Hello,

We fit out packing lines. One of our customers wants to stop stacking cardboard cases by hand, and has many similar halls. We need a movable palletizer with a collaborative robot arm, working beside people without a fence. We expect to take 40 a year.

Cases arrive on a conveyor 750 mm high at one end of the machine; the operator stands at the other end. Each case is 372 × 240 × 108 mm, weighs 4 kg and has a taped seam along the middle of its top. Pallets of 1000 × 1200 × 145 mm stand on both sides, their long edges facing each other 1200 mm apart. The machine's base, with everything fitted to it, must stand in that gap and be at most 1700 mm long. It must reach every place on both pallets, up to a stack height of 1250 mm above the floor, at five cases a minute.

Heavier cases will follow, so the payload is 20 kg including whatever holds the case. We will also fit tools of our own with the ISO 9409-1-50-4-M6 pattern. They weigh up to 20 kg, with their centre of mass on the flange's axis and within 50 mm of the tool face, and must work at any angle.

The customer moves the machine a few times a year with a forklift, whose forks are 120 × 45 mm at 660 mm centres. It may weigh 600 kg. The floor is concrete and may be drilled. The halls are dry, but dusty from cardboard, and pipes drip now and then.

There is a 230 V, 50 Hz, 10 A supply, and air at 5.5 bar, up to 70 Nl/min. If either fails, the case must stay held for at least 15 s. Someone trapped by the arm must be freed without mains power. No cables or hoses may hang along the arm. ISO 10218 and ISO/TS 15066 apply.

Please send us your proposal.

Regards

# The design

**How far the arm must reach**

The pallets' near edges lie 600 mm from the machine's centreline and the far edges at 1600 mm. The worst case lies in a far corner, its centre 1480 mm out and 414 mm along, with the pallets centred on the arm. The gripper's pad sits 46 mm off the flange axis, so the flange may have to go 460 mm along: √(1480² + 460²) = 1550 mm.

With the tool pointing down, the wrist centre is 200 + 118 = 318 mm above the case's top. It works between 571 mm (first layer) and 1568 mm (full stack) above the floor.

An arm standing on the floor, with its shoulder about 400 mm up, would need √(1550² + 1168²) = 1941 mm at the top corner. A lifting column would cure that, but adds an axis and a place to trap a hand. I put the arm on a cabinet 600 mm high instead. The shoulder is then 998 mm up, near the middle of the working height, and the top corner needs √(1550² + 570²) = 1651 mm. An upper arm of 820 mm and a forearm of 880 mm give 1700 mm.

**Six axes, with the upper arm to one side**

A four-axis palletizer with a parallel linkage would stack these cases, but keeps its tool level. The customer's own tools must work at any angle, so there are six axes.

The upper arm is bowed and lies 230 mm beside the arm's plane. So, with J4 at zero, the forearm can fold to within 23° of it: where they overlap, at least 230 − 68 − 93 = 69 mm stays between their faces. A fork round the forearm would need two legs and a second elbow bearing.

**What the joints carry**

With the arm stretched level, I estimate 545 N m at J2 from the links alone. A 20 kg tool with its centre 50 mm beyond the flange adds 20 × 9.81 × 1.95 = 383 N m, giving 928 N m. J2's motor gives 9 × 160 × 0.7 = 1008 N m, and its size 58 reducer is rated at 969 N m.

At J3 the links take an estimated 132 N m and the tool 222 N m, against 402 N m. At J4 and J5 the tool takes 20 × 9.81 × 0.25 = 49 N m, plus about 5 N m for the wrist's own parts, against 98 and 67 N m.

Each joint is one cartridge: brake, frameless motor, strain wave reducer with a crossed roller bearing, and encoder, all round a hollow tube. A solid-shaft gearmotor would be simpler, but would push the cables outside.

A steel torque sensor joins each reducer to the neighbouring link. Its four spokes carry strain gauges in two channels, so that the controller can feel contact. Motor current alone would hide light contact behind gear friction.

J2's brake holds 12 × 160 = 1920 N m. That is twice the 952 N m of a 20 kg gripper and case with the arm level, and stays below the reducer's peak of 2390 N m.

**Links and covers at 40 a year**

The six links are hollow, curved and different from each other. Die casting needs steel tools that 40 sets a year don't justify, and milling from solid can't reach the inside. They are sand castings in A356 with cores, then machined at joints, seats and holes.

J2 lifts the two long links, so these are thin between their ends. The upper arm has 8 mm at its hub and 4.5 mm in the bow. Even with J2's whole 952 N m on that section (I ≈ 4.9 × 10⁶ mm⁴, 74 mm to the edge), bending alone gives about 14 MPa.

Covers are printed from PA12 powder, which needs no tool for domes, pockets and grooves. Round caps seal on O-rings, flat covers on foam. Housings, rings and shafts are turned.

**Holding a case by its top**

Side clamps need a gap between cases on the pallet. I hold the case from above by vacuum, through a foam pad that follows uneven cardboard. It has 16 cells of 18 × 58 mm, which stay 10 mm clear of the seam's centreline. At 0.6 bar they hold 16 × 975 mm² × 0.06 N/mm² = 936 N. A ball valve shuts each cell that lies open, and twelve cells still hold 702 N. The heaviest case, 17.5 kg, weighs 172 N.

The ejector uses 53 Nl/min and draws without current, and its air valve latches. If the air fails, a 10 l receiver falling from 5.5 to 3.6 bar gives 19 Nl: 19 / 53 × 60 = 21 s.

**A cabinet that can be moved and doesn't tip**

The frame is sawn S235 box section, welded into a skin of laser-cut sheet. Two fork channels, 152 × 72 mm inside, lie at 660 mm centres and open to the rear.

The feet stand 800 mm apart across the machine. Cabinet, arm and load resist tipping with 510 × 9.81 × 0.4 = 2000 N m, against 952 N m at rest. J2's peak could exceed that, so an M10 floor anchor goes through each hollow foot.

The emergency stop and reset button sit on the left end's slope, where the operator stands, and the mains isolator on the top beside them; the conveyor comes to the right end. Controller and air receiver are inside. A battery-powered brake release lies behind a hatch in the left end, as a pallet may block the doors. Magnets hold the hatch's lid, which opens without a tool, so a steel pocket parts the release from the mains wiring. The release has a 5 m lead, which is to lie coiled on top of it in the pocket (the coil isn't in the model yet), so its user stands clear of the arm. Its key stays in its switch, as someone trapped can't wait for it.

**Cables through turning joints**

The harness is 23 mm across at J1, in a bore of 36 mm, and 14.3 mm at J5, in a bore of 18 mm. One clamp in each link leaves a free length for each joint. J4 has the hardest twist: 210° over 0.71 m is 296° a metre, on cables made for 360°. J6 is too short for this. The signals of its sensor and of the tool pass a slip ring; the air hose and the teaching keys' lead lie in a three-turn coil.

**Assembly and service**

The cabinet is welded, coated and fitted out first. Cartridges are built on the bench. The arm then grows from the foot outward, link by link. J2's cartridge goes in once the shoulder is screwed on; the others come already fitted in their links. The screws that join sensor to reducer are reached through the opposite cap, or through plugged holes in shoulder and elbow; those of J6 lie open until the tool flange goes on. The pad comes off with its plate and valves by four screws that lie open in its cells.

**Check against the brief**

- Gap of 1200 mm: met, 1070 mm over the rear hose, and at most 502 + 600 = 1102 mm over the plugs that are put in on site. These come with the machine and are angled, as they must end within 600 − 500 = 100 mm of the rear panel. The model below has only their sockets. Length: met, 1516 of 1700 mm, over the emergency stop.
- Reach and stack height: met, 1651 of 1700 mm.
- Five cases a minute: to be tested. A 90° swing takes 1.1 s at J1's full 80°/s, but contact limits and the scanners' stops may slow it.
- 20 kg at any angle: not shown at rest, as the 4% spare at J2 hangs on the estimated 545 N m of the links. That must be worked out from their masses before release; above 969 − 383 = 586 N m, J2 needs a larger reducer or lighter links. Missed in a brake stop with the arm stretched, which leaves J1's bearing under 1% spare: it must get a larger one, as the next list says. Stops are then to be tested.
- Forks: met, 120 × 45 mm in channels of 152 × 72 mm.
- Tool pattern: met in pilot, screws and dowel, missed at the rim. A tool must centre in the 31.5 mm pilot, as the flange's rim is 94 mm across, not the standard's 63 mm. The buyer must still be asked whether all their tools do; if not, the flange needs a 63 mm rim.
- Mass: met, about 493 of 600 kg, of which the cabinet's 350 kg is an estimate.
- Supply: met, about 1.6 kW (7 of 10 A) and 53 of 70 Nl/min.
- Case held for 15 s: met, 21 s without air.
- Nothing hanging along the arm: met. One short hose loops from the collar to the gripper.
- Freeing a person without mains: met. The brake release has its own battery, and comes out through a hatch of 170 × 110 mm in the left end, where the operator stands. Behind the left door, the pallet in front would block it.
- Dust and drips: missed at the hatch until its foam is thicker, then to be tested. The foam is 3 mm thick, like the magnets beside it, so it isn't squeezed and can't seal.
- Both standards: missed until the scanners' places are worked out, then to be tested.
- 40 a year: met; no piece needs a hard mould.

**Weak spots I accept or must mend**

- A brake stop with the arm stretched tilts J1's bearing with an estimated 1470 N m, and it takes 1480. With twist and local peaks, the upper arm then sees an estimated 50 MPa, near its fatigue strength. J1 must get J2's size 58 reducer, whose bearing takes 2180 N m, in a larger foot and shoulder. Both castings and the harness's way through them are still to be worked out: that joint's seal runs on 248 mm, and the foot's top is only 240 mm across. The model below still has the size 50, and can't be released for building with it. Whether the bow's wall can stay is open: fatigue strength counts over millions of cycles, and brake stops are few, but the level arm at rest already gives 50 × 952 / 1470 = 32 MPa. What each cycle's acceleration adds is still to be calculated, and the wall must grow if the sum comes near that strength.
- The thin wall of the bow may be porous, so the first castings are X-rayed.
- Full cases are carried with the tool down. Held level, a 20 kg gripper and case would ask about 78 N m of J5, over its 67.
- If the gripper's hose tears, porous cardboard lets go within seconds. No case may pass over a place where people stand. Area scanners must see to that, and stop the arm before anyone gets under a case; such stops cost cycle time. One on the cabinet can't see past the stacks, so it must still be checked where they go, and that the operator's place stays outside their fields. The model has only their socket, and can't be released before this is done either.
- The front pallet must be away to open the doors, and the rear one to use the forks. The mains isolator sits on the cabinet's top at the left end, so that power can always be locked off; on the rear panel, a pallet would block it. IEC 60204-1 wants its handle at least 600 mm up. That end's upright face stops at 630 − 48 = 582 mm, while on top the handle starts at 630 + 8 = 638 mm.

design.py (build123d, millimetres) builds the pieces and their assembly, and ends with product, the parts list, where each made piece names the folder of its shop programs. Part 1 of 5:

FILE: design.py
"""Collaborative case palletizer: a six-axis 20 kg arm with a foam vacuum gripper, on a steel cabinet."""
import math
from collections import defaultdict
from typing import NamedTuple

from build123d import *


# ---- Axes and pose. Each link has a frame of its own: x forward, y along the shoulder's axis, z up
CAB_L, CAB_H = 1500, 600
CAB_D, CLEAR = 1000, 30  # depth, and height over the floor
DECK = CLEAR + CAB_H
ARM_X, FOOT_SUNK = 80, 12
SHOULDER_H, UPPER_L, FORE_L, HAND_L = 380, 820, 880, 200
YAW, LEAN, DIP, TOOL_YAW = -42, 4, 40.7, -33
BASE = Pos(ARM_X, 0, DECK - FOOT_SUNK)
SHOULDER = BASE * Pos(0, 0, SHOULDER_H) * Rot(0, 0, YAW)
UPPER = SHOULDER * Rot(0, LEAN, 0)
ELBOW = UPPER * Pos(0, 0, UPPER_L) * Rot(0, DIP - LEAN, 0)
WRIST = ELBOW * Pos(FORE_L, 0, 0) * Rot(0, -DIP, 0)
TOOL = WRIST * Pos(0, 0, -HAND_L) * Rot(0, 0, TOOL_YAW - YAW)

UP, DOWN = (Align.CENTER, Align.CENTER, Align.MIN), (Align.CENTER, Align.CENTER, Align.MAX)
CUT = Mode.SUBTRACT
FORWARD, BACKWARD, INWARD, OUTWARD, UPWARD, DOWNWARD = (1, 0, 0), (-1, 0, 0), (0, 1, 0), (0, -1, 0), (0, 0, 1), (0, 0, -1)
FLIP = Rot(180, 0, 0)
LEAD_IN, GLUE_GAP = 0.5, 0.05  # chamfer at every seat; play of a bonded seat
PRESS, BUSH_PRESS, SEAL_PRESS = 0.01, 0.04, 0.3  # interference of a bearing's ring, of a sintered bush, and of a seal's rubber case
SLIP, LINK_SLIP, FLOAT = 0.03, 0.1, 0.02  # play of a pilot in a turned bore and in a link's milled one, and of a bearing's floating ring
CAST_PLAY = 3  # of a turned body in a bore that stays as cast
EDGE_BREAK, HAND_HOLE = 0.3, 100  # chamfer on the cut edges of panels, and of their openings from this length on
DIAMOND_PLAY, DIAMOND_LAND = 0.04, 1.2  # a diamond pin's head is this much under its hole, on lands this wide: one of 5 gives way by 0.07 each way, one of 10 by 0.15
DIAMOND_PRESS = 0.02  # interference of its shank, r6 in H7

# ---- Metric screws, by thread diameter. In tapped holes they are set with medium thread locker
PITCH = {3: 0.5, 4: 0.7, 5: 0.8, 6: 1, 8: 1.25, 10: 1.5, 12: 1.75, 16: 2, 20: 2.5}
TAP_DRILL = {3: 2.5, 4: 3.3, 5: 4.2, 6: 5, 8: 6.8, 10: 8.5, 12: 10.2, 16: 14, 20: 17.5}
CLEARANCE = {3: 3.4, 4: 4.5, 5: 5.5, 6: 6.6, 8: 9, 10: 11, 12: 13.5, 16: 17.5}
HEAD = {3: 5.5, 4: 7, 5: 8.5, 6: 10, 8: 13, 10: 16, 16: 24}
KEY = {3: 2.5, 4: 3, 5: 4, 6: 5, 8: 6, 10: 8, 16: 14}
STANDOFFS = {3: (5.5, 6, 8), 5: (8, 8, 10)}  # across flats, length of the stud, depth of the female thread
LENGTHS = (6, 8, 10, 12, 16, 20, 25, 30, 35, 40, 45, 50, 55, 60)


def screw_length(least):
    return next(length for length in LENGTHS if length >= least - 1e-6)


# ---- Ways of building that many pieces share
def facing(at, way, x=FORWARD):
    return Location(Plane(at, x_dir=x, z_dir=way))


def polar(r, angle):
    return r * math.cos(math.radians(angle)), r * math.sin(math.radians(angle))


def circle_of(pcd, count, start=0.0):
    return [polar(pcd / 2, start + 360 * k / count) for k in range(count)]


def corners_of(x, y, centre=(0, 0)):
    return [(centre[0] + i * x / 2, centre[1] + j * y / 2) for i, j in ((1, 1), (-1, 1), (-1, -1), (1, -1))]


def turned(*runs):
    """A body of revolution about z. Each run is a corner (radius, z) or a list of points on a smooth curve."""
    with BuildPart() as body:
        with BuildSketch(Plane.XZ):
            with BuildLine():
                ends = [(run[0], run[-1]) if isinstance(run, list) else (run, run) for run in runs]
                for run, (_, last), (first, _) in zip(runs, ends, ends[1:] + ends[:1]):
                    if isinstance(run, list):
                        Spline(*run)
                    if math.dist(last, first) > 1e-6:
                        Line(last, first)
            make_face()
        revolve(axis=Axis.Z)
    return body.part


def stepped(steps, end, bore=False):
    """One side of a turned section, from the top down. steps: (diameter, z where it begins). Each outer corner has a lead-in."""
    way = 1 if bore else -1
    radii, levels, points = [d / 2 for d, _ in steps], [z for _, z in steps] + [end], []
    for k, r in enumerate(radii):
        for near, z, down in ((k - 1, levels[k], -1), (k + 1, levels[k + 1], 1)):
            corner = [(r, z)]
            if r and (not 0 <= near < len(radii) or way * (radii[near] - r) > 1.5 * LEAD_IN):
                corner = [(r + way * LEAD_IN, z), (r, z + down * LEAD_IN)]
            points += corner[::-down]
    return points


class Section(NamedTuple):
    """A turned piece: outside and inside as steps from the top down, and the z of its lower end."""
    outside: list
    inside: list
    end: float

    def solid(self):
        return turned(*stepped(self.outside, self.end), *stepped(self.inside, self.end, bore=True)[::-1])


def sleeve(outside, inside, low, high):
    return turned((inside / 2, low), (outside / 2, low), (outside / 2, high), (inside / 2, high))


class Holes(NamedTuple):
    """Like holes, sunk along -z from the level top. kind: drill, tap or ream; sink: a counterbore (diameter, depth) or a countersink (diameter,)."""
    kind: str
    d: float
    points: list
    top: float
    depth: float
    through: bool = False
    sink: tuple = ()

    @property
    def drill(self):
        return {"drill": self.d, "tap": TAP_DRILL.get(self.d), "ream": round(self.d - 0.2, 1)}[self.kind]

    @property
    def drilled(self):
        """How deep the drill's full diameter goes."""
        return self.depth + (0 if self.through else {"drill": 0, "tap": 2 * PITCH.get(self.d, 0), "ream": 1}[self.kind])

    def cutter(self):
        r, tip = self.d / 2, self.drill / 2
        mouth = [(r, 0.2)]
        if self.sink:
            wide = self.sink[0] / 2
            mouth = [(wide, 0.2), (wide, -self.sink[1]), (r, -self.sink[1])] if self.sink[1:] else [(wide, 0.2), (wide, 0), (r, r - wide)]
        floor = [(r, -self.depth - 0.2), (0, -self.depth - 0.2)] if self.through else [(r, -self.depth), (tip, -self.depth), (tip, -self.drilled), (0, -self.drilled - 0.6 * tip)]
        return turned((0, 0.2), *mouth, *floor)


def cutters(patterns, at=Location()):
    return [at * Pos(x, y, holes.top) * tool for holes in patterns for tool in [holes.cutter()] for x, y in holes.points]


def oval(a, b, full=2.0):
    """A closed curve with half axes a and b; full is 2 for an ellipse, and more for squarer shoulders."""
    turns = [k * math.pi / 12 for k in range(24)]
    reach = [(abs(math.cos(t)) ** full + abs(math.sin(t)) ** full) ** (-1 / full) for t in turns]
    points = [(a * r * math.cos(t), b * r * math.sin(t), 0) for t, r in zip(turns, reach)]
    return Wire([Edge.make_spline(points, periodic=True, parameters=list(range(25)))])


def lofted(sections):
    """A smooth body through sections (place, half axis, half axis, fullness)."""
    return Solid.make_loft([place * oval(*sizes) for place, *sizes in sections])


def revolved(curve, wall=0):
    return turned((0, curve[0][1]), [(r - wall, z) for r, z in curve], (0, curve[-1][1]))


def blended(first, second, radius):
    """Two bodies as one, with a fillet where they meet."""
    with BuildPart() as both:
        add([first, second])
        fillet([e for e in both.edges() if all(s.shell().distance_to(e @ 0.37) < 0.01 for s in (first, second))], radius)
    return both.part


# ---- Standard fasteners
def make_cap_screw(m, length):
    with BuildPart() as screw:
        add(turned((0, m), (0.45 * HEAD[m], m), (HEAD[m] / 2, 0.9 * m), (HEAD[m] / 2, 0), (m / 2, 0), (m / 2, 0.4 - length), (m / 2 - 0.4, -length), (0, -length)))
        with BuildSketch(Plane.XY.offset(m)):
            RegularPolygon(KEY[m] / 2, 6, major_radius=False)
        extrude(amount=-0.55 * m, mode=CUT)
    return screw.part


def make_countersunk_screw(m, length):
    with BuildPart() as screw:
        add(turned((0, 0), (1.12 * m, 0), (m / 2, -0.62 * m), (m / 2, -length), (0, -length)))
        with BuildSketch():
            RegularPolygon(0.32 * m, 6, major_radius=False)
        extrude(amount=-0.4 * m, mode=CUT)
    return screw.part


def make_set_screw(m, length):
    with BuildPart() as screw:
        add(turned((0, 0), (m / 2, 0), (m / 2, 0.4 - length), (m / 2 - 0.4, -length), (0, -length)))
        with BuildSketch():
            RegularPolygon(m / 4, 6, major_radius=False)
        extrude(amount=-m / 2, mode=CUT)
    return screw.part


def make_tapping_screw(length):
    with BuildPart() as screw:
        add(turned((0, 2.4), (1.8, 2.4), (2.75, 1.4), (2.75, 0), (1.45, 0), (1.45, 2.3 - length), (0.3, -length), (0, -length)))
        with Locations((0, 0, 2.4)):
            with PolarLocations(0, 2, angular_range=180):
                Box(3, 0.7, 2.6, mode=CUT)
    return screw.part


def make_dowel(d, length):
    return Section([(d, length)], [(0, length)], 0).solid()


def make_diamond_pin(d, length):
    """Its upper half is round. The lower one bears on two lands only, and gives way along x."""
    head = d - DIAMOND_PLAY
    with BuildPart() as pin:
        add(Section([(d + DIAMOND_PRESS, length), (head, length / 2)], [(0, length)], 0).solid())
        with BuildSketch():
            land = math.sqrt(head ** 2 - DIAMOND_LAND ** 2) / 2
            with PolarLocations(0, 2):
                Polygon((DIAMOND_LAND / 2, land), (0.4 * d, 0), (DIAMOND_LAND / 2, -land), (d, -d), (d, d), align=None)
        extrude(amount=length / 2, mode=CUT)
    return pin.part


def make_magnet(d, height):
    with BuildPart() as magnet:
        Cylinder(d / 2, height, align=UP)
        chamfer(magnet.edges().filter_by(GeomType.CIRCLE), 0.15)
    return magnet.part


def make_o_ring(bore, cord):
    with BuildPart() as ring:
        Torus((bore + cord) / 2, cord / 2)
    return ring.part


def make_standoff(m, length):
    """Male and female; its hexagon stands on z = 0."""
    across, stud, deep = STANDOFFS[m]
    with BuildPart() as standoff:
        with BuildSketch():
            RegularPolygon(across / 2, 6, major_radius=False, rotation=30)
        extrude(amount=length)
        add(turned((0, 0), (m / 2, 0), (m / 2, 0.4 - stud), (m / 2 - 0.4, -stud), (0, -stud)))
        add(sleeve(m, 0, length - deep, length), mode=CUT)
    return standoff.part


class Clip(NamedTuple):
    """A P-clip, shut. Its lower leg lies on z = 0, what it holds runs along y above x = 0, and its screw is at x = reach."""
    d: float
    reach: float
    m: int = 5
    width: float = 12
    sheet: float = 0.8
    liner: float = 1.5

    @property
    def height(self):
        return self.d / 2 + self.liner + self.sheet

    @property
    def legs(self):
        return 2 * self.sheet + 0.2


def make_clip_band(clip):
    r, bend, end, upper = clip.height - clip.sheet / 2, 1.5 + clip.sheet / 2, clip.reach + clip.width / 2, clip.legs - clip.sheet / 2
    fall = math.degrees(math.asin((clip.height - upper - bend) / (r + bend)))
    x = polar(r + bend, fall)[0]
    with BuildPart() as band:
        with BuildLine(Plane.XZ) as path:
            Line((end, clip.sheet / 2), (0, clip.sheet / 2))
            CenterArc((0, clip.height), r, -90, -270 - fall)
            CenterArc((x, upper + bend), bend, 180 - fall, 90 + fall)
            Line((x, upper), (end, upper))
        with BuildSketch(facing((end, 0, clip.sheet / 2), BACKWARD, INWARD)):
            Rectangle(clip.width, clip.sheet)
        sweep(path=path.line)
        with Locations((clip.reach, 0)):
            Cylinder((clip.m + 0.3) / 2, 2 * clip.legs + 1, mode=CUT)
        fillet(band.edges().filter_by(Axis.Z).group_by(Axis.X)[-1], 0.4 * clip.width)
    return band.part


def make_clip_liner(clip):
    """A rubber channel that grips the band's edges."""
    with BuildPart() as liner:
        with BuildSketch(Plane.YZ) as channel:
            with Locations((0, (clip.sheet + clip.liner - 0.8) / 2)):
                Rectangle(clip.width + 2.4, clip.sheet + clip.liner + 0.8)
            with Locations((0, clip.sheet / 2)):
                Rectangle(clip.width + 0.1, clip.sheet + 0.1, mode=CUT)
            with Locations((0, -0.5)):
                Rectangle(clip.width - 4, 1.2, mode=CUT)
        extrude(amount=0.4 * clip.d)
        revolve(channel.sketch, axis=Axis((0, 0, clip.height), INWARD), revolution_arc=290)
        split(bisect_by=Plane.XY)
    return liner.part


# ---- Joint cartridges
# z runs along the axis toward the output, from the underside of the reducer's flange. From the rear:
# carrier with plugs and tube bearing, encoder, brake, floating bearing, motor, strain wave reducer with its crossed roller bearing, torque sensor, its board.
class Reducer(NamedTuple):
    size: int
    ratio: int
    rated: int  # N m
    peak: int
    tilt: int  # N m that its bearing takes
    grams: int
    od: float  # flange: diameter, thickness, bolt circle, screws, thread
    ft: float
    pcd: float
    n: int
    m: int
    body: float  # body: diameter, depth under the flange, bore of the hollow shaft
    depth: float
    bore: float
    outz: float  # output: face, diameter, bolt circle, screws, thread
    outd: float
    opcd: float
    on: int
    om: int
    inz: float  # input: face, diameter, bolt circle, thread
    ind: float
    ipcd: float
    im: int


class Motor(NamedTuple):
    od: float
    stack: float
    coil: float  # height of an end winding
    gap_d: float
    bore: float
    slots: int
    poles: int
    torque: float  # N m
    amps: float
    grams: tuple  # stack, windings, rotor


class Plug(NamedTuple):
    """A latching plug in its socket."""
    name: str
    rating: str
    size: tuple
    grams: float


class Rear(NamedTuple):
    """What sits behind the motor comes in four sizes."""
    name: str
    journal: float
    shaft_bore: float
    bearing: float
    tube: float  # the cable tube's journal, its bore, and the outside and width of its bearing
    tube_bore: float
    tube_bearing: float
    tube_bearing_w: float
    brake_d: float
    brake_h: float
    pcd: float  # screws of brake and carrier
    m: int
    disc: float  # brake disc and code rings
    lead: float  # the motor's leads in their sheath
    plug: Plug
    plug_r: float
    waves: int  # the wave washer, and its sheet
    wave_t: float


class Board(NamedTuple):
    name: str
    od: float
    bore: float
    pcd: float


class Sensor(NamedTuple):
    od: float
    thick: float
    pcd: float
    n: int
    m: int
    hub: float
    rim: float  # the rim's inner diameter
    spoke: float
    pocket: float  # sunk in each spoke from both sides, it leaves a shear web that gives 0.23 to 0.32 mV/V at rated torque
    web: float
    dowel: int
    board: Board


AIR_GAP, STATOR_RIM, BEARING_W, BACK_WALL = 0.6, 2, 7, 10
WAVE_W, WAVE_H, WAVE_FREE = 2.6, 1.6, 2.8  # the wave washer: width, fitted and free height
SPIGOT, SPIGOT_H = 3, 1.5  # brake, encoder and carrier centre each other: a spigot is this much smaller than they are, and sits this deep in the next one
CODE_T, CODE_GAP, CODE_ROOM, READER_T, SET_M, SET_L = 5, 0.5, 2.5, 2.5, 3, 4  # a code ring: thickness, air gap, room round it
CODE_DEEP = CODE_T + 2 * CODE_GAP
SET_SCREW = facing((0, 0, -CODE_DEEP / 2), OUTWARD)
TUBE_SHOULDER, TUBE_LIP, GUIDE_SEAT, GUIDE_RIM = 0.8, 2, 4.5, 2
TUBE_FLANGE_PLAY = 0.3  # under the floor of the torque sensor's recess, so that its hub seats on the reducer alone
SLIP_RING_D, SLIP_RING_L, SLIP_RING_STUB = 12.4, 30, (5, 8)  # the capsule in J6; diameter and length of its rotor's end
PILOT_H, RELIEF, SPOKES, FLAT, SEAL_W = 3, 1, 4, 0.6, 6
BOARD_LIFT, BOARD_T, BOARD_SCREWS, BOARD_SOCKET = 2, 1.6, 112.5, 80  # angles on the board of its first screw, and of the harness's socket
BRIDGE_MOUTH, SOCKET_MOUTH = 2.5, 6.5  # from the board's rim to a bridge's socket, and from its bore to the harness's, whose lead so rises clear of the tube
# Each channel's bridge has a half on each of two opposite spokes: torque shears both the same way round, while side load and tilt cancel
BRIDGES = {0: (0, 180), 180: (90, 270)}  # angle of its socket on the board, and of its spokes
CARRIER_SCREWS, BRAKE_SCREWS, BAYS = 30, 90, {"motor": 90, "encoder": 210, "hand": 330}  # angles of the first screws, and of the plugs between them
CLAMP_M, CLAMP_BAY = 5, 300  # thread of a harness clamp's standoff, and its angle on a carrier
POWER_PLUG = Plug("Power plug", "6 poles, 5.7 mm pitch, 600 V 23 A", (45, 19, 13), 24)
WRIST_PLUG = Plug("Wrist motor plug", "6 poles, 3 mm pitch, 600 V 8 A", (25, 10, 8), 4)
ENCODER_PLUG = Plug("Encoder plug", "6 poles, 2 mm pitch, 30 V 2 A", (20, 8, 7), 2)
HAND_PLUGS = Plug("Hand plugs", "three in one holder, 2, 4 and 14 poles, 1.25 mm pitch, 30 V 1 A", (24, 10, 8), 3)
KEY_PLUG = Plug("Key plug", "4 poles, 1.25 mm pitch, 30 V 1 A", (14, 7, 4.5), 1)
LARGE = Rear("large", 50, 42, 65, 40, 36, 50, 6, 96, 16, 84, 4, 72, 5, POWER_PLUG, 35, 5, 0.5)
MEDIUM = Rear("medium", 35, 28, 47, 25, 22, 32, 4, 70, 13, 61, 3, 52, 3, WRIST_PLUG, 23, 4, 0.4)
SMALL = Rear("small", 25, 22, 37, 20, 18, 27, 4, 56, 13, 47.5, 3, 39, 3, WRIST_PLUG, 19.5, 3, 0.4)
MINI = Rear("mini", 20, 17, 32, 15, 13, 21, 4, 47, 16, 38.5, 3, 30, 2.2, WRIST_PLUG, 16.5, 3, 0.35)
J2_BRAKE_H = 21  # J2's brake is longer than the others of its diameter: it has stronger springs, and a deeper coil to lift them
LARGE_BOARD, SMALL_BOARD = Board("large", 85, 45, 66), Board("small", 60, 28, 44)


class Drive(NamedTuple):
    gear: Reducer
    motor: Motor
    brake: float  # N m; through the gear it holds 1.5 times the joint's load or more, and stays under the reducer's peak
    rear: Rear
    sensor: Sensor
    plate: float  # thickness of the motor housing's flange
    pilot: float  # its diameter in the link
    track: float  # the lip seal's inner and outer diameter
    seal: float

    @property
    def stack_top(self):
        return self.gear.inz - 5

    @property
    def stack_end(self):
        return self.stack_top - self.motor.stack

    @property
    def step(self):
        return self.stack_end - 2

    @property
    def wall(self):
        return self.stack_end - (9.5 if self.rear is LARGE else 8)

    @property
    def back(self):
        return self.wall - BACK_WALL

    @property
    def brake_h(self):
        return J2_BRAKE_H if self is D58 else self.rear.brake_h

    @property
    def brake_end(self):
        return self.back - self.brake_h

    @property
    def reader_end(self):
        return self.brake_end - CODE_DEEP - READER_T

    @property
    def tube_end(self):
        return self.reader_end - CODE_DEEP - self.rear.tube_bearing_w

    @property
    def end(self):
        """The carrier's back."""
        return self.tube_end - GUIDE_SEAT

    @property
    def top(self):
        return self.gear.outz + self.sensor.thick

    @property
    def hub_seat(self):
        return self.gear.bore + 10

    @property
    def sunk(self):
        """How deep the hub screws' heads are sunk; they are where the board covers them."""
        return (self.gear.om + 0.2) * (self.gear.opcd - HEAD[self.gear.om] < self.sensor.board.od)

    @property
    def side(self):
        """Which way round its plugs lie; those of J3 look toward the bow."""
        return -1 if self is D45 else 1

    @property
    def board_turn(self):
        """The gauges' leads pass between the hub screws' heads."""
        return 0 if self.sunk else -180 / self.gear.on


D58 = Drive(Reducer(58, 160, 969, 2390, 2180, 18500, 240, 20, 220, 18, 8, 196, 52, 60, 38, 166, 128, 12, 10, -62, 90, 76, 5),
            Motor(150, 25, 7.5, 116, 98, 36, 42, 9, 9.5, (1230, 560, 600)), 12, LARGE, Sensor(236, 20, 216, 12, 10, 150, 194, 22, 14, 3, 8, LARGE_BOARD), 10, 206, 248, 258)
# J1 is sized by its bearing, which the arm tilts with 950 N m at rest and 1470 N m at most when J2 brakes. This one takes 1480, which is too little spare: J1 must get the size 58 before the model is released for building
D50 = Drive(Reducer(50, 160, 529, 1180, 1480, 13500, 214, 18, 200, 18, 8, 175, 48, 60, 35, 148, 110, 12, 8, -57, 80, 70, 4),
            Motor(130, 20, 7, 100, 82, 24, 28, 4.5, 6, (800, 330, 390)), 4.5, LARGE, Sensor(210, 18, 194, 12, 8, 128, 174, 20, 13, 2, 6, LARGE_BOARD), 8, 184, 222, 232)
D45 = Drive(Reducer(45, 160, 402, 882, 1120, 9660, 195, 16, 180, 18, 6, 160, 44, 52, 32, 134, 100, 12, 8, -52, 70, 61, 4),
            Motor(115, 25, 6.5, 87, 72, 24, 28, 4.3, 6, (770, 280, 370)), 4.5, LARGE, Sensor(192, 18, 175, 12, 8, 118, 156, 16, 11, 2, 6, LARGE_BOARD), 14, 168, 204, 216)
D32 = Drive(Reducer(32, 100, 137, 333, 580, 4360, 147, 11, 132, 12, 5, 115, 32.5, 36, 25, 97, 72, 12, 5, -39.5, 54, 45, 4),
            Motor(85, 13, 5.5, 63, 52, 18, 20, 1.4, 2, (230, 115, 110)), 1.3, MEDIUM, Sensor(146, 12, 131, 8, 6, 86, 116, 10, 6, 1.2, 5, SMALL_BOARD), 6, 122, 160, 172)
D25 = Drive(Reducer(25, 100, 67, 157, 250, 2050, 115, 9, 102, 12, 4, 90, 27.5, 29, 21, 76, 57, 12, 4, -33.5, 42, 35.5, 3),
            Motor(70, 18, 5, 52, 42, 18, 20, 1.25, 2, (215, 60, 105)), 1.2, SMALL, Sensor(112, 10, 101, 8, 4, 68, 90, 9, 5.5, 1.2, 4, SMALL_BOARD), 6, 95, 122, 130)
D20 = Drive(Reducer(20, 100, 40, 82, 180, 1330, 95, 8, 84, 12, 3, 74, 25.5, 21, 19, 62, 46, 8, 4, -31.5, 35, 29, 3),
            Motor(60, 10, 4.5, 45, 35, 18, 20, 0.5, 1, (85, 30, 55)), 0.6, MINI, Sensor(84, 10, 75, 8, 4, 54, 67, 8, 5.5, 1, 3, SMALL_BOARD), 8, 80, 138, 148)
HUB_CLAMPS = {D58: 285, D45: 195}  # these sensors carry a harness clamp's standoff between two hub screws, at this angle
# The J6 housing hangs inside the collar, from a foot at its rear
J6_FOOT, J6_FOOT_T, J6_FOOT_PCD, J6_FOOT_M, J6_PILOT, J6_SKIRT, J6_FOOT_Z = 126, 8, 114, 5, 100, 66, -87
J6_WAIST = 72  # behind the reducer it is slim, to give the coiled hose room
HOSE_D = 6
HOSE_SLEEVE, LEAD_SLEEVE, POST_SLEEVE = (9, HOSE_D + 0.1, 22), (9, 3, 16), (8, 3, 8)  # outside, bore, length; they are slit, and go in once a lead's plug has passed the hole
J6_WAY_R, J6_WAY_ANGLES = 44, (-90, -75)  # sleeved holes for the air hose and the keys' lead; their angles in the wrist
J6_WAYS = {size: polar(J6_WAY_R, turn) for size, turn in zip((HOSE_SLEEVE, LEAD_SLEEVE), J6_WAY_ANGLES)}


class Axle(NamedTuple):
    """One joint. place: the face of the link that houses it, in that link's frame; sink: depth of its seat; ring: the red ring's diameter and width."""
    number: int
    drive: Drive
    place: Location
    sink: float
    ring_d: float
    ring_w: float

    @property
    def seat(self):
        """The cartridge's origin."""
        return self.place * Pos(0, 0, (-J6_FOOT_Z if self.drive is D20 else self.drive.plate) - self.sink)

    @property
    def mouth(self):
        """The face of the next link, one millimetre clear of the ring."""
        return self.place * Pos(0, 0, self.ring_w + 1)

    @property
    def sensor_depth(self):
        return self.drive.plate - self.sink + self.drive.top - self.ring_w - 1


FOOT_H = 214
J1 = Axle(1, D50, Pos(0, 0, FOOT_H), 23, 242, 23)
J2 = Axle(2, D58, facing((0, -135, 0), OUTWARD, UPWARD), 6, 274, 22)
J3 = Axle(3, D45, facing((0, -135, UPPER_L), INWARD, UPWARD), 6, 236, 20)
# The forearm is too long to stand under a spindle: J4 sits on a plain face, a dowel and a diamond pin, in a bore that stays as cast
J4 = Axle(4, D32, facing((163, 0, 0), BACKWARD, INWARD), 0, 188, 12)
J5 = Axle(5, D25, facing((0, 95, 0), INWARD, FORWARD), 6, 141, 10)
J6 = Axle(6, D20, facing((0, 0, -73), DOWNWARD, FORWARD), 5, 158, 5)


def flange_points(drive):
    """The reducer's screws: three short ones hold the cartridge together, the others go into the link."""
    points = circle_of(drive.gear.pcd, drive.gear.n)
    short = points if drive is D20 else points[::drive.gear.n // 3]
    return short, [p for p in points if p not in short]


def rim_points(drive):
    return circle_of(drive.sensor.pcd, drive.sensor.n)


def rim_dowel(drive):
    return circle_of(drive.sensor.pcd, 1, 180 / drive.sensor.n)


def hub_dowel(drive):
    return circle_of(drive.gear.opcd, 1, 180 / drive.gear.on)


def seat_dowel(drive):
    """It clocks the cartridge in its link. That of J4 has no pilot: the dowel places it, and a diamond pin opposite clocks it."""
    return circle_of(J6_FOOT_PCD, 1) if drive is D20 else circle_of(drive.gear.pcd, 1 + (drive is D32), 180 / drive.gear.n)


def board_points(board, turn=0):
    return circle_of(board.pcd, 2, BOARD_SCREWS + turn)


def lead_sleeve(rear):
    return rear.lead + 2, rear.lead + 0.1, BACK_WALL


def lead_point(drive):
    """The motor's leads leave straight back from its end winding, outside all that turns, and pass the brake in line with their plug."""
    r, y = (drive.motor.od - lead_sleeve(drive.rear)[0]) / 2 - STATOR_RIM - 0.25, drive.rear.plug_r
    return round(math.sqrt(r ** 2 - y ** 2), 1), drive.side * y


def make_reducer_housing(drive):
    g = drive.gear
    with BuildPart() as housing:
        add(Section([(g.body, g.outz - 1), (g.od, g.ft), (g.body, 0)], [(g.outd + 1, g.outz - 1), (g.ind + 1, 2)], -g.depth).solid())
        add(cutters([Holes("drill", CLEARANCE[g.m], circle_of(g.pcd, g.n), g.ft, g.ft, True)]), mode=CUT)
    return housing.part


def make_reducer_output(drive):
    g = drive.gear
    with BuildPart() as output:
        add(Section([(g.outd, g.outz)], [(drive.hub_seat, g.outz), (g.bore + 6, g.outz - PILOT_H)], 2.3).solid())
        with Locations((0, 0, g.outz)):
            with Locations(*circle_of(g.opcd, g.on)):
                Hole(g.om / 2, 2.5 * g.om)
            with Locations(*hub_dowel(drive)):
                Hole(drive.sensor.dowel / 2 + 0.01, 2 * drive.sensor.dowel)
    return output.part


def make_reducer_input(drive):
    g, top = drive.gear, drive.gear.outz - PILOT_H - 1
    with BuildPart() as shaft:
        add(Section([(g.bore + 5, top), (g.ind, g.inz + 16)], [(g.bore, top)], g.inz).solid())
        with Locations((0, 0, g.inz)):
            with PolarLocations(g.ipcd / 2, 6):
                Hole(g.im / 2, 12)
    return shaft.part


def make_stator_stack(drive):
    m = drive.motor
    with BuildPart() as stack:
        with BuildSketch(Plane.XY.offset(drive.stack_end)):
            Circle(m.od / 2)
            Circle(m.gap_d / 2, mode=CUT)
            with PolarLocations(m.gap_d / 2, m.slots):
                Rectangle(2.4, 1.2, mode=CUT)
        extrude(amount=m.stack)
        chamfer(stack.edges().filter_by(lambda e: e.length > 3 * m.od), LEAD_IN)
    return stack.part


def make_stator_windings(drive):
    m = drive.motor
    outer, inner = m.od / 2 - STATOR_RIM - 1, m.gap_d / 2 + 1.3
    with BuildPart() as coils:
        for z, way in ((drive.stack_top, 1), (drive.stack_end, -1)):
            add(turned((inner, z), (outer, z), (outer, z + way * (m.coil - 1)), (outer - 1, z + way * m.coil), (inner + 1, z + way * m.coil), (inner, z + way * (m.coil - 1))))
            with Locations((0, 0, z + way * m.coil)):
                with PolarLocations((outer + inner) / 2, m.slots, 180 / m.slots):
                    Box(outer - inner + 2, 1, 1.5 * m.coil, mode=CUT)
    return coils.part


def make_rotor(drive):
    m = drive.motor
    with BuildPart() as rotor:
        with BuildSketch(Plane.XY.offset(drive.step)):
            Circle(m.gap_d / 2 - AIR_GAP)
            Circle(m.bore / 2, mode=CUT)
            with PolarLocations(m.gap_d / 2 - AIR_GAP, m.poles):
                Rectangle(4, 0.5, mode=CUT)
        extrude(amount=m.stack + 4)
        chamfer(rotor.edges().filter_by(lambda e: e.length > 3 * m.bore), LEAD_IN)
    return rotor.part


def raceway(bore, outside, width, play):
    """Where a bearing's rings part, from the top down."""
    r, ball = bore / 2 + 0.16 * (outside - bore) + play, 0.1 * (outside - bore)
    return [(r, width), (r, width / 2 + ball + play), (r + ball + play / 2, width / 2), (r, width / 2 - ball - play), (r, 0)]


def make_bearing_inner(bore, outside, width):
    return turned(*raceway(bore, outside, width, 0), *stepped([(bore, width)], 0, bore=True)[::-1])


def make_bearing_outer(bore, outside, width):
    return turned(*stepped([(outside, width)], 0), *raceway(bore, outside, width, 0.1)[::-1])


def wave_force(rear):
    """N at its fitted height: 95, 58, 41 and 46 from the large size to the smallest."""
    outside = rear.bearing - 0.4
    rate = 206000 * WAVE_W * rear.wave_t ** 3 * rear.waves ** 4 / (2.4 * (outside - WAVE_W) ** 3) * outside / (outside - 2 * WAVE_W)
    return rate * (WAVE_FREE - WAVE_H)


def make_wave_washer(rear):
    """At its fitted height."""
    rise, outside, count = (WAVE_H - rear.wave_t) / 2, rear.bearing / 2 - 0.2, 12 * rear.waves
    edge = lambda r: Edge.make_spline([(*polar(r, 360 * k / count), rise + rise * math.cos(k * math.pi / 6)) for k in range(count)], periodic=True)
    with BuildPart() as washer:
        extrude(Face.make_surface_from_curves(edge(outside - WAVE_W), edge(outside)), rear.wave_t, dir=UPWARD)
    return washer.part


def make_brake_body(rear, h):
    """z = 0 is its face on the motor housing: counter plate, armature, and the ring coil with its springs. Its front spigot backs the wave washer."""
    hub, disc, od = rear.journal / 2 + 2.5, rear.disc / 2 + 0.5, rear.brake_d / 2
    front, high, back = (rear.bearing - SLIP) / 2, BACK_WALL - BEARING_W - WAVE_H, od - SPIGOT / 2
    with BuildPart() as body:
        add(turned((hub, high), (front - 0.3, high), (front, high - 0.3), (front, 0), (od, 0), (od, -2), (od - 1, -2), (od - 1, -5), (od, -5), (od, 2 - h), (back, 2 - h), (back, -h),
                   (hub, -h), (hub, -5.1), (disc, -5.1), (disc, -1.9), (hub, -1.9)))
        with Locations(Pos(0, 0, -h) * FLIP):
            with PolarLocations(rear.pcd / 2, 3, -BRAKE_SCREWS):
                CounterBoreHole(CLEARANCE[rear.m] / 2, HEAD[rear.m] / 2 + 0.2, rear.m + 0.2, h)
            with PolarLocations(rear.pcd / 2, 3, -CARRIER_SCREWS):
                Cylinder(rear.m / 2, h, align=DOWN, mode=CUT)
    return body.part


def make_brake_disc(rear):
    with BuildPart() as disc:
        add(sleeve(rear.journal + 4, 0, -9, -1))
        add(sleeve(rear.disc, 0, -5, -2))
        with BuildSketch():
            Circle((rear.journal + PRESS + SLIP) / 2)
            Rectangle(2 * rear.journal, rear.journal - 2 * FLAT + 0.06, mode=Mode.INTERSECT)
        extrude(amount=-10, mode=CUT)
    return disc.part


def socket_steps(rear):
    """The mouth of reader and carrier: it sits on the spigot before it, and leaves room for a code ring."""
    return [(rear.brake_d - SPIGOT + SLIP, SPIGOT_H), (rear.disc + CODE_ROOM, 0)]


def carrier_holes(rear, depth):
    return [Holes("drill", CLEARANCE[rear.m], circle_of(rear.pcd, 3, CARRIER_SCREWS), 0, depth, True)]


def make_encoder_reader(rear):
    """z = 0 is the brake's back. It reads the motor's ring before it and the output's ring behind it."""
    depth = CODE_DEEP + READER_T
    with BuildPart() as reader:
        add(Section([(rear.brake_d, SPIGOT_H), (rear.brake_d - SPIGOT, 2 - depth)], socket_steps(rear) + [(rear.tube + 3, -CODE_DEEP)], -depth).solid())
        add(cutters(carrier_holes(rear, depth)), mode=CUT)
    return reader.part


def make_code_ring(rear, bore, lip=0):
    """It slides on as far as a shoulder or its lip, and a set screw holds it."""
    with BuildPart() as ring:
        add(sleeve(rear.disc, bore, -CODE_GAP - CODE_T, -CODE_GAP))
        if lip:
            add(sleeve(rear.disc, lip, -CODE_GAP - CODE_T, -CODE_T))
        add(SET_SCREW * sleeve(SET_M, 0, 0, rear.disc), mode=CUT)
    return ring.part


def carrier_section(rear):
    """z = 0 is the reader's back. It covers the output's code ring, and runs the cable tube in a bearing right beside it."""
    floor = -CODE_DEEP - rear.tube_bearing_w
    return Section([(rear.brake_d, SPIGOT_H)], socket_steps(rear) + [(rear.tube_bearing - PRESS, -CODE_DEEP), (rear.tube_bearing - 3, floor)], floor - GUIDE_SEAT)


def clamp_point(rear):
    return polar(rear.disc / 2 - 1.5, CLAMP_BAY)


def carrier_back_holes(rear):
    """For the standoff of a harness clamp, with the piece turned over."""
    x, y = clamp_point(rear)
    return [Holes("tap", CLAMP_M, [(x, -y)], -carrier_section(rear).end, rear.tube_bearing_w + GUIDE_SEAT, True)] * (rear is not MINI)


def make_carrier(rear):
    section = carrier_section(rear)
    with BuildPart() as carrier:
        add(section.solid())
        add(cutters(carrier_holes(rear, -section.end)) + cutters(carrier_back_holes(rear), FLIP), mode=CUT)
    return carrier.part


def make_guide_bush(rear):
    """z = 0 is the carrier's back. It stands still and hides the turning tube's end; the harness is free to turn in its rounded mouth."""
    bore, seat = rear.tube_bore / 2, (rear.tube_bearing - 3 - GLUE_GAP) / 2
    with BuildPart() as bush:
        add(turned((bore, GUIDE_SEAT - 0.5), (seat, GUIDE_SEAT - 0.5), (seat, 0), (seat + 1, 0), (seat + 1, -GUIDE_RIM), (bore, -GUIDE_RIM)))
        fillet(bush.edges().group_by(Axis.Z)[0].sort_by(SortBy.LENGTH)[0], 3)
    return bush.part


def make_slip_ring_stator(rear):
    """z = 0 is the carrier's back; the capsule reaches into the cable tube."""
    r, seat, stub = SLIP_RING_D / 2, (rear.tube_bearing - 3 - GLUE_GAP) / 2, SLIP_RING_STUB[0] / 2 + 0.05
    return turned((0, -GUIDE_RIM), (seat + 1, -GUIDE_RIM), (seat + 1, 0), (seat, 0), (seat, GUIDE_SEAT - 0.5), (r, GUIDE_SEAT - 0.5), (r, SLIP_RING_L), (stub, SLIP_RING_L), (stub, 0), (0, 0))


def make_slip_ring_rotor():
    return sleeve(SLIP_RING_STUB[0], 0, 0.1, SLIP_RING_L + 1 + SLIP_RING_STUB[1])


def make_plug(plug):
    """Socket and plug lie along x in a holder that is stuck on z = 0."""
    length, width, height = plug.size
    with BuildPart() as pair:
        Box(length, width, height - 1.5, align=UP)
        with Locations((0, 0, height - 1.5)):
            Box(length / 3, width / 3, 1.5, align=UP)  # the latch
        with Locations((length / 4, 0, 1)):
            Box(0.4, width, height, align=UP, mode=CUT)
    return pair.part


def motor_housing_section(drive):
    g, m, rear = drive.gear, drive.motor, drive.rear
    outside = [(g.od, 0), (drive.pilot - (CAST_PLAY if drive is D32 else LINK_SLIP), -drive.plate), (m.od + (10 if rear is LARGE else 8), -g.depth - 7)]
    inside = [(g.body + SLIP, 0), (m.od + GLUE_GAP, -g.depth - 1), (m.od - 2 * STATOR_RIM, drive.stack_end), (rear.bearing + FLOAT, drive.wall)]
    if drive is not D20:
        return Section(outside, inside, drive.back)
    foot = [(J6_WAIST, -g.depth - 7), (J6_FOOT, J6_FOOT_Z + J6_FOOT_T), (J6_PILOT - LINK_SLIP, J6_FOOT_Z)]
    return Section(outside[:2] + foot, inside + [(J6_SKIRT, drive.back)], J6_FOOT_Z - PILOT_H)


def motor_housing_holes(drive):
    """From the front, and from the rear with the piece turned over."""
    g, rear, (short, long) = drive.gear, drive.rear, flange_points(drive)
    front = [Holes("tap", g.m, short, 0, drive.plate, True)] + [Holes("drill", CLEARANCE[g.m], long, 0, drive.plate, True)] * bool(long)
    x, y = lead_point(drive)
    back = [Holes("tap", rear.m, circle_of(rear.pcd, 3, -drive.side * BRAKE_SCREWS), -drive.back, BACK_WALL, True), Holes("drill", lead_sleeve(rear)[0], [(x, -y)], -drive.back, BACK_WALL, True)]
    if drive is not D20:
        return front + [Holes("ream", drive.sensor.dowel, seat_dowel(drive), 0, drive.plate, True)], back
    return front, back + [Holes("drill", CLEARANCE[J6_FOOT_M], circle_of(J6_FOOT_PCD, 8, 22.5), -J6_FOOT_Z, J6_FOOT_T, True), Holes("ream", drive.sensor.dowel, seat_dowel(drive), -J6_FOOT_Z, J6_FOOT_T, True),
                          *[Holes("drill", size[0], [at], PILOT_H - J6_FOOT_Z, PILOT_H + J6_FOOT_T, True) for size, at in J6_WAYS.items()]]


# The way to the set screw of J6's motor ring
J6_KEY_HOLE = [Holes("drill", CLEARANCE[SET_M], [(0, 0)], J6_FOOT / 2, (J6_FOOT - J6_SKIRT) / 2 + 1, True)], Pos(0, 0, D20.brake_end) * SET_SCREW


def make_motor_housing(drive):
    front, back = motor_housing_holes(drive)
    with BuildPart() as housing:
        add(motor_housing_section(drive).solid())
        add(cutters(front) + cutters(back, FLIP) + cutters(*J6_KEY_HOLE) * (drive is D20), mode=CUT)
    return housing.part


def rotor_shaft_section(drive):
    g, rear = drive.gear, drive.rear
    shoulder = min(rear.journal + 3, g.ipcd - HEAD[g.im] - 0.4)
    outside = [(max(g.ind, drive.motor.bore) + 6, g.inz + PILOT_H), (drive.motor.bore - GLUE_GAP, g.inz - 3), (shoulder, drive.step), (rear.journal + PRESS, drive.wall)]
    return Section(outside, [(g.ind + SLIP, g.inz + PILOT_H), (g.bore, g.inz), (rear.shaft_bore, drive.step + 4)], drive.brake_end - CODE_T)


def rotor_shaft_holes(drive):
    g = drive.gear
    return [Holes("drill", CLEARANCE[g.im], circle_of(g.ipcd, 6), g.inz, g.inz - drive.step, True)]


def make_rotor_shaft(drive):
    """Two flats drive the brake disc, and one takes the code ring's set screw."""
    with BuildPart() as shaft:
        add(rotor_shaft_section(drive).solid())
        add(cutters(rotor_shaft_holes(drive)), mode=CUT)
        with Locations(*[(0, side * (drive.rear.journal / 2 - FLAT + 2), drive.back) for side in (1, -1)]):
            Box(drive.rear.journal, 4, 30, align=DOWN, mode=CUT)
    return shaft.part


def tube_flange_section(drive):
    """Carries the cable tube's front end against a lip, and centres the torque sensor on the reducer."""
    top, rear = drive.gear.outz + PILOT_H, drive.rear
    face = top - TUBE_FLANGE_PLAY
    return Section([(drive.hub_seat - (LINK_SLIP if rear is LARGE else SLIP), face), (rear.tube + 5, top - 2 * PILOT_H)], [(rear.tube_bore, face), (rear.tube + TUBE_SHOULDER + GLUE_GAP, top - TUBE_LIP)], top - 14)


def make_tube_flange(drive):
    return tube_flange_section(drive).solid()


def cable_tube_outline(drive):
    """(radius, z) of its outside, from the rear: the journal of bearing and code ring, their shoulder, and the shank."""
    journal, shank, shoulder = (drive.rear.tube - FLOAT) / 2, (drive.rear.tube + TUBE_SHOULDER) / 2, drive.reader_end - CODE_GAP
    return [(journal - 0.3, drive.tube_end), (journal, drive.tube_end + 0.3), (journal, shoulder), (shank, shoulder), (shank, drive.gear.outz + PILOT_H - TUBE_LIP)]


def make_cable_tube(drive):
    outline, bore = cable_tube_outline(drive), drive.rear.tube_bore / 2
    return turned(*outline, (bore, outline[-1][1]), (bore, drive.tube_end))


def sensor_section(drive):
    """The hub stands proud below and the rim above, so that only the spokes join reducer and link."""
    s, low = drive.sensor, drive.gear.outz
    return Section([(s.od - LINK_SLIP, drive.top), (s.hub, low + RELIEF)], [(s.rim, drive.top), (drive.rear.tube + 2, drive.top - RELIEF), (drive.hub_seat, low + PILOT_H)], low)


def sensor_holes(drive):
    g, s = drive.gear, drive.sensor
    thick, hub = s.thick - RELIEF, drive.top - RELIEF
    rim = Holes("tap", s.m, rim_points(drive), drive.top, thick, True) if drive is D20 else Holes("drill", CLEARANCE[s.m], rim_points(drive), drive.top, thick, True)
    clamp = [Holes("tap", CLAMP_M, circle_of(g.opcd, 1, HUB_CLAMPS[drive]), hub, STANDOFFS[CLAMP_M][1] + 1.5)] if drive in HUB_CLAMPS else []
    return [rim, Holes("drill", CLEARANCE[g.om], circle_of(g.opcd, g.on), hub, thick, True), Holes("tap", 3, board_points(s.board, drive.board_turn), hub, 5.5), *clamp,
            Holes("ream", s.dowel, rim_dowel(drive), drive.top, thick, True), Holes("ream", s.dowel, hub_dowel(drive), hub, thick, True)]


def sensor_window(drive):
    """One arched window between two spokes: radius of its middle, width, and the angle at which it starts from a spoke."""
    s = drive.sensor
    middle, width = (s.hub + s.rim) / 4, (s.rim - s.hub) / 2 - 1
    return middle, width, math.degrees(math.asin((s.spoke + width) / 2 / middle))


def sensor_pockets(drive):
    """Flat-bottomed pockets (diameter, points, z of the floor): those from above, and those from below."""
    g, s = drive.gear, drive.sensor
    spokes, middle = circle_of(2 * sensor_window(drive)[0], SPOKES), g.outz + s.thick / 2
    heads = [(HEAD[g.om] + 0.5, circle_of(g.opcd, g.on), drive.top - RELIEF - drive.sunk)] * bool(drive.sunk)
    return [(s.pocket, spokes, middle + s.web / 2)] + heads, [(s.pocket, spokes, middle - s.web / 2)]


def make_torque_sensor(drive):
    middle, width, start = sensor_window(drive)
    with BuildPart() as sensor:
        add(sensor_section(drive).solid())
        with BuildSketch(Plane.XY.offset(drive.top)):
            for k in range(SPOKES):
                SlotArc(Edge.make_circle(middle, start_angle=start, end_angle=360 / SPOKES - start), width, rotation=k * 360 / SPOKES)
        extrude(amount=-drive.sensor.thick, mode=CUT)
        add(cutters(sensor_holes(drive)), mode=CUT)
        for pockets, align in zip(sensor_pockets(drive), (UP, DOWN)):
            for d, points, floor in pockets:
                with Locations(*[(x, y, floor) for x, y in points]):
                    Cylinder(d / 2, drive.sensor.thick, align=align, mode=CUT)
    return sensor.part


def make_cable_bush(rear):
    """Its rounded mouth keeps the cables off the sensor's steel; z = 0 is its top."""
    with BuildPart() as bush:
        add(sleeve(rear.tube + 2 - GLUE_GAP, rear.tube_bore, -5, 0))
        fillet(bush.edges().group_by(Axis.Z)[-1].sort_by(SortBy.LENGTH)[0], 1.8)
        chamfer(bush.edges().group_by(Axis.Z)[0].sort_by(SortBy.LENGTH)[-1], LEAD_IN)
    return bush.part


def make_gauge():
    with BuildPart() as gauge:
        Box(3.6, 3.6, 0.6, align=UP)
    return gauge.part


def ring_section(axle):
    """z = 0 lies on the housing link's face. The lower spigot is bonded in that link, the upper one is the lip seal's track. On a plain face it is bonded round the cartridge's flange."""
    d, top = axle.drive, axle.ring_w + 1 + SEAL_W
    flange, band = J6_FOOT if d is D20 else d.gear.od, [(d.track, top), (axle.ring_d, axle.ring_w)]
    if not axle.sink:
        return Section(band, [(flange + 2, top), (flange + LINK_SLIP, d.plate)], 0)
    return Section(band + [(d.track - GLUE_GAP, 0)], [(flange + 2, top)], -4.5)


def make_joint_ring(axle):
    return ring_section(axle).solid()


def make_lip_seal(drive):
    """As sold: its lip is bent out by the track, and its case is squeezed in its seat. The lip looks outward, and runs in the middle of the track."""
    lip, case = drive.track / 2 - 0.3, (drive.seal + SEAL_PRESS) / 2
    return turned((case, SEAL_W), (case, 0), (case - 1.2, 0), (case - 1.2, SEAL_W - 1.2), (lip + 1.6, SEAL_W - 1.2), (lip + 1, 1), (lip, 1.8), (lip + 0.8, SEAL_W))

def make_sensor_board(board):
    """It turns with the torque sensor's hub, round the harness."""
    with BuildPart() as ring:
        with BuildSketch():
            Circle(board.od / 2)
            Circle(board.bore / 2, mode=CUT)
            with Locations(*board_points(board)):
                Circle(1.6, mode=CUT)
        extrude(amount=BOARD_T)
    return ring.part


# ---- Links: hollow sand castings. Each skin is the outer shape or, given a wall, the room inside
FOOT_W, FOOT_FLANGE, FOOT_BOLTS, FOOT_DOWELS, FOOT_DRAFT = 300, 32, 260, [(95, -128), (-95, 128)], 2
FOOT_CONE = [(141, 20), (131, 70), (124, 130), (120, FOOT_H)]  # radius, height
FOOT_BOSS_W, FOOT_BOSS_H, FOOT_BOSS_Y = 150, 112, -145
FOOT_BOX_X, FOOT_BOX_W, FOOT_BOX_H = -180, 150, 98
FOOT_R, FOOT_BOX_R, FOOT_RECESS = 18, 14, (FOOT_BOSS_W + 8, 2 * (FOOT_W / 2 + FOOT_BOSS_Y) + 3)  # the flange stands back under the boss
FOOT_RIB_AT, FOOT_RIB = 95, [(FOOT_FLANGE - 1, 12, 290), (104, 7, 150)]  # a rib on either side of each bolt: z, thickness, reach across the foot
FOOT_DOOR_W, FOOT_DOOR_H, FOOT_DOOR_Z, FOOT_DOOR_R, FOOT_WINDOW = 108, 70, 48, 26, (70, 40, 14)
FOOT_PIN = (10, 24)  # diameter and length of the dowel that places the foot, and of the diamond pin that clocks it
FOOT_WASHER = (30, 17, 3)  # ISO 7089, under each bolt's head: outside, bore, thickness
DATUM_PAD = (16, 7, 20)  # behind the datum block, as cast: width, depth, height
SHOULDER_BARREL = [(-135, 0, 136), (-95, 0, 138), (-50, 0, 137), (0, -2, 132), (50, -6, 123), (100, -14, 107), (135, -21, 92), (165, -27, 72)]  # y, z, radius
SHOULDER_NECK = [(0, -142, 120), (6, -105, 119), (12, -60, 114), (10, 0, 88)]  # y, z, radius
UPPER_HUB = [(135, 158), (134, 195), (129, 245), (119, 298), (107, 338)]  # radius, distance from the arm's plane
UPPER_HEAD = [(-135, 0, 0, 117), (-165, 0, 0, 117), (-200, 3, 4, 111), (-240, 10, 11, 98), (-280, 18, 20, 82)]  # y, rise, tilt, radius
UPPER_PLANE = -230  # the bow lies in this plane
UPPER_BOW = [(-28, 40, -28, 100, 62), (-82, 135, -26, 91, 66), (-130, 260, -15, 78, 68), (-148, 415, 0, 74, 68), (-119, 570, 18, 76, 66), (-78, 665, 26, 80, 62), (-40, 740, 28, 78, 54), (-10, 800, 28, 66, 42)]  # x, z, tilt, half depth, half width
ELBOW_BARREL = [(0, -114, 116), (2, -80, 117), (8, -40, 116), (12, 0, 112), (11, 40, 102), (5, 75, 87), (0, 100, 72)]  # x, y, radius
ELBOW_NECK = [(66, 30), (82, 75), (91, 118), (93, 150)]  # radius, x
FORE_TUBE = [(163, -93, 93, 93, 2), (220, -91, 92, 90, 2), (290, -76, 91, 83, 2.2), (360, -52, 92, 75, 2.7), (425, -30, 98, 67, 3), (490, -6, 112, 55, 2.7), (560, 38, 132, 46, 2.1),
             (650, 77, 159, 42, 2), (760, 106, 180, 42, 2), (810, 116, 182, 43, 2), (865, 122, 180, 42, 2)]  # x, y from, y to, half height, fullness
FORE_HUB, FORE_HUB_END = [(69, 90), (70, 106), (70, 140), (67, 170), (59, 194), (50, 208)], 194
FORE_OVAL = Pos(393, -35, 0) * Rot(0, 0, 19) * Rot(90, 0, 0)  # seat of the oval cover
OVAL_A, OVAL_B, OVAL_END, OVAL_PLAY = 112, 65, 46, 0.5  # half length, half width, radius of its ends, gap round the cover
OVAL_SCREWS = [(x * i, y * j) for x, y in ((97, 25), (35, 55)) for i in (1, -1) for j in (1, -1)]
WRIST_SEAM, WRIST_RIM = Pos(0, -14, 17) * Rot(30, 0, 0), (110, 80)  # where the cover lies; half length and half width there
WRIST_BARREL = [(58, 0), (67, 50), (70, 95)]
WRIST_SCREWS = [(side * x, y) for x, y in ((35, -96), (70, 0), (69, 52)) for side in (1, -1)]
WALLS = {"foot": 10, "shoulder": 8, "upper arm": 8, "elbow": 7, "forearm": 5, "wrist": 6}  # upper arm and forearm have theirs at the hub
# J2 carries the long links on a lever, so they are thin between their ends: a wall for each section of bow, head and tube
UPPER_BOW_WALLS, UPPER_HEAD_WALLS = (8, 6.5, 4.5, 4.5, 4.5, 5, 6.5, 6.5), (6, 5, 5, 5, 7)
FORE_TUBE_WALLS = (6, 4.5, 4, 4, 4, 4.5, 4, 4, 4.5, 5, 5)
OVAL_PAD_RIM, OVAL_PAD_T = 6, 12  # the pad under the oval cover frames the window, and reaches this far past the cover
CAP_M, CAP_TAP, CAP_SEAT = 4, 8.5, 12
MARK_W, MARK_IN, MARK_AT = 3, 2, 180  # home marks: a notch in the rim on either side of each red ring; a key across both sets the joint's zero
J5_MARK_AT = MARK_AT + 90  # on the forearm; the wrist's meets it when the tool is in line with J4


class Mouth(NamedTuple):
    """A machined opening of a casting; z points out of its face. steps: (diameter, depth), the last one through the flange."""
    name: str
    place: Location
    rim: float  # radius of the face
    steps: list
    holes: list
    clear: tuple = ()  # diameter and depth of what reaches in past the flange
    mark: float = 0  # the angle of its home mark, if it has one

    def flange(self):
        bore, thick = self.steps[-1][0] / 2, self.steps[-1][1]
        return turned((0, 1), (self.rim + 4, 1), (self.rim + 4, -thick - 0.4 * (self.rim - bore)), (bore + 3, -thick), (0, -thick))

    def cutter(self):
        tops = [0] + [-depth for _, depth in self.steps]
        side = stepped([(d, z) for (d, _), z in zip(self.steps, tops)], tops[-1] - 2, bore=True)[:-1]
        return turned((0, 1), (side[0][0], 1), *side, (0, side[-1][1]))


def home_mark(rim, angle=MARK_AT):
    """The notch in a face with this radius."""
    with BuildPart() as notch:
        with BuildSketch(Plane.XY.offset(1)):
            with PolarLocations(rim + 5 - MARK_IN, 1, angle):
                SlotOverall(10, MARK_W)
        extrude(amount=-MARK_W - 1)
    return notch.part


def seat_mouth(axle, rim):
    """Where a cartridge and its red ring go in."""
    d = axle.drive
    pilot, m, points = (J6_PILOT, J6_FOOT_M, circle_of(J6_FOOT_PCD, 8, 22.5)) if d is D20 else (d.pilot, d.gear.m, flange_points(d)[1])
    thick, clear = max(2 * m + 3, 14), () if d is D20 else (pilot + 4, axle.sink - d.plate + d.gear.depth + 10)
    reliefs = [Holes("drill", CLEARANCE[m], flange_points(d)[0], -axle.sink, 2)] * (d is not D20)
    dowels = Holes("ream", d.sensor.dowel, seat_dowel(d), -axle.sink, 2 * d.sensor.dowel if axle.sink else thick + 3, not axle.sink)
    holes = [Holes("tap", m, points, -axle.sink, 2 * m if d is D20 else thick - 1), dowels]
    return Mouth(f"J{axle.number} seat", axle.place, rim, [(d.track, axle.sink)] * bool(axle.sink) + [(pilot, axle.sink + thick)], holes + reliefs, clear, MARK_AT)


def sensor_mouth(axle, rim, into):
    """Where a link sits on the torque sensor before it; into takes the housing link's frame to this link's."""
    d, s, deep = axle.drive, axle.drive.sensor, axle.sensor_depth
    turn = lambda points: [(x, -y) for x, y in points]
    holes = [Holes("tap", s.m, turn(rim_points(d)), -deep, 2 * s.m + 2), Holes("ream", s.dowel, turn(rim_dowel(d)), -deep, 2 * s.dowel)]
    return Mouth(f"J{axle.number} sensor seat", into * axle.mouth * FLIP, rim, [(d.seal, SEAL_W + 1), (s.od, deep), (s.rim - 4, deep + max(2 * s.m, 12))], holes, mark=MARK_AT)


def cap_mouth(name, place, rim, count, start=0):
    holes = [Holes("tap", CAP_M, circle_of(2 * rim - 15, count, start), 0, CAP_TAP)]
    return Mouth(name, place, rim, [(2 * rim - 2 * CAP_SEAT - 6, 10)], holes)


def head_section(y, rise, tilt):
    return Pos(0, y, UPPER_L + rise) * Rot(90 - tilt, 0, 0)


SHOULDER_CAP = cap_mouth("rear cap", facing((0, *SHOULDER_BARREL[-1][:2]), INWARD), SHOULDER_BARREL[-1][2], 4, 45)
HUB_CAP = cap_mouth("hub cap", facing((0, -UPPER_HUB[-1][1], 0), OUTWARD, UPWARD), UPPER_HUB[-1][0], 6, 8)
HEAD_CAP = cap_mouth("head cap", head_section(*UPPER_HEAD[-1][:3]), UPPER_HEAD[-1][3], 4, 45)
ELBOW_CAP = cap_mouth("rear cap", facing((0, ELBOW_BARREL[-1][1], 0), INWARD), ELBOW_BARREL[-1][2], 4, 45)
FORE_CAP = cap_mouth("wrist cap", facing((FORE_L, FORE_HUB_END, 0), INWARD), 59, 4, 45)
MOUTHS = {
    "foot": [seat_mouth(J1, FOOT_CONE[-1][0])],
    "shoulder": [sensor_mouth(J1, SHOULDER_NECK[0][2], Pos(0, 0, -SHOULDER_H)), seat_mouth(J2, SHOULDER_BARREL[0][2]), SHOULDER_CAP],
    "upper arm": [sensor_mouth(J2, UPPER_HUB[0][0], Location()), seat_mouth(J3, UPPER_HEAD[0][3]), HUB_CAP, HEAD_CAP],
    "elbow": [sensor_mouth(J3, ELBOW_BARREL[0][2], Pos(0, 0, -UPPER_L)), sensor_mouth(J4, ELBOW_NECK[-1][0], Location())._replace(clear=(D32.sensor.rim, J4.sensor_depth + 24)), ELBOW_CAP],
    "forearm": [seat_mouth(J4, FORE_TUBE[0][3]), sensor_mouth(J5, FORE_HUB[1][0], Pos(FORE_L, 0, 0))._replace(mark=J5_MARK_AT), FORE_CAP],
    "wrist": [seat_mouth(J5, WRIST_BARREL[-1][0]), seat_mouth(J6, J6.ring_d / 2)],
}
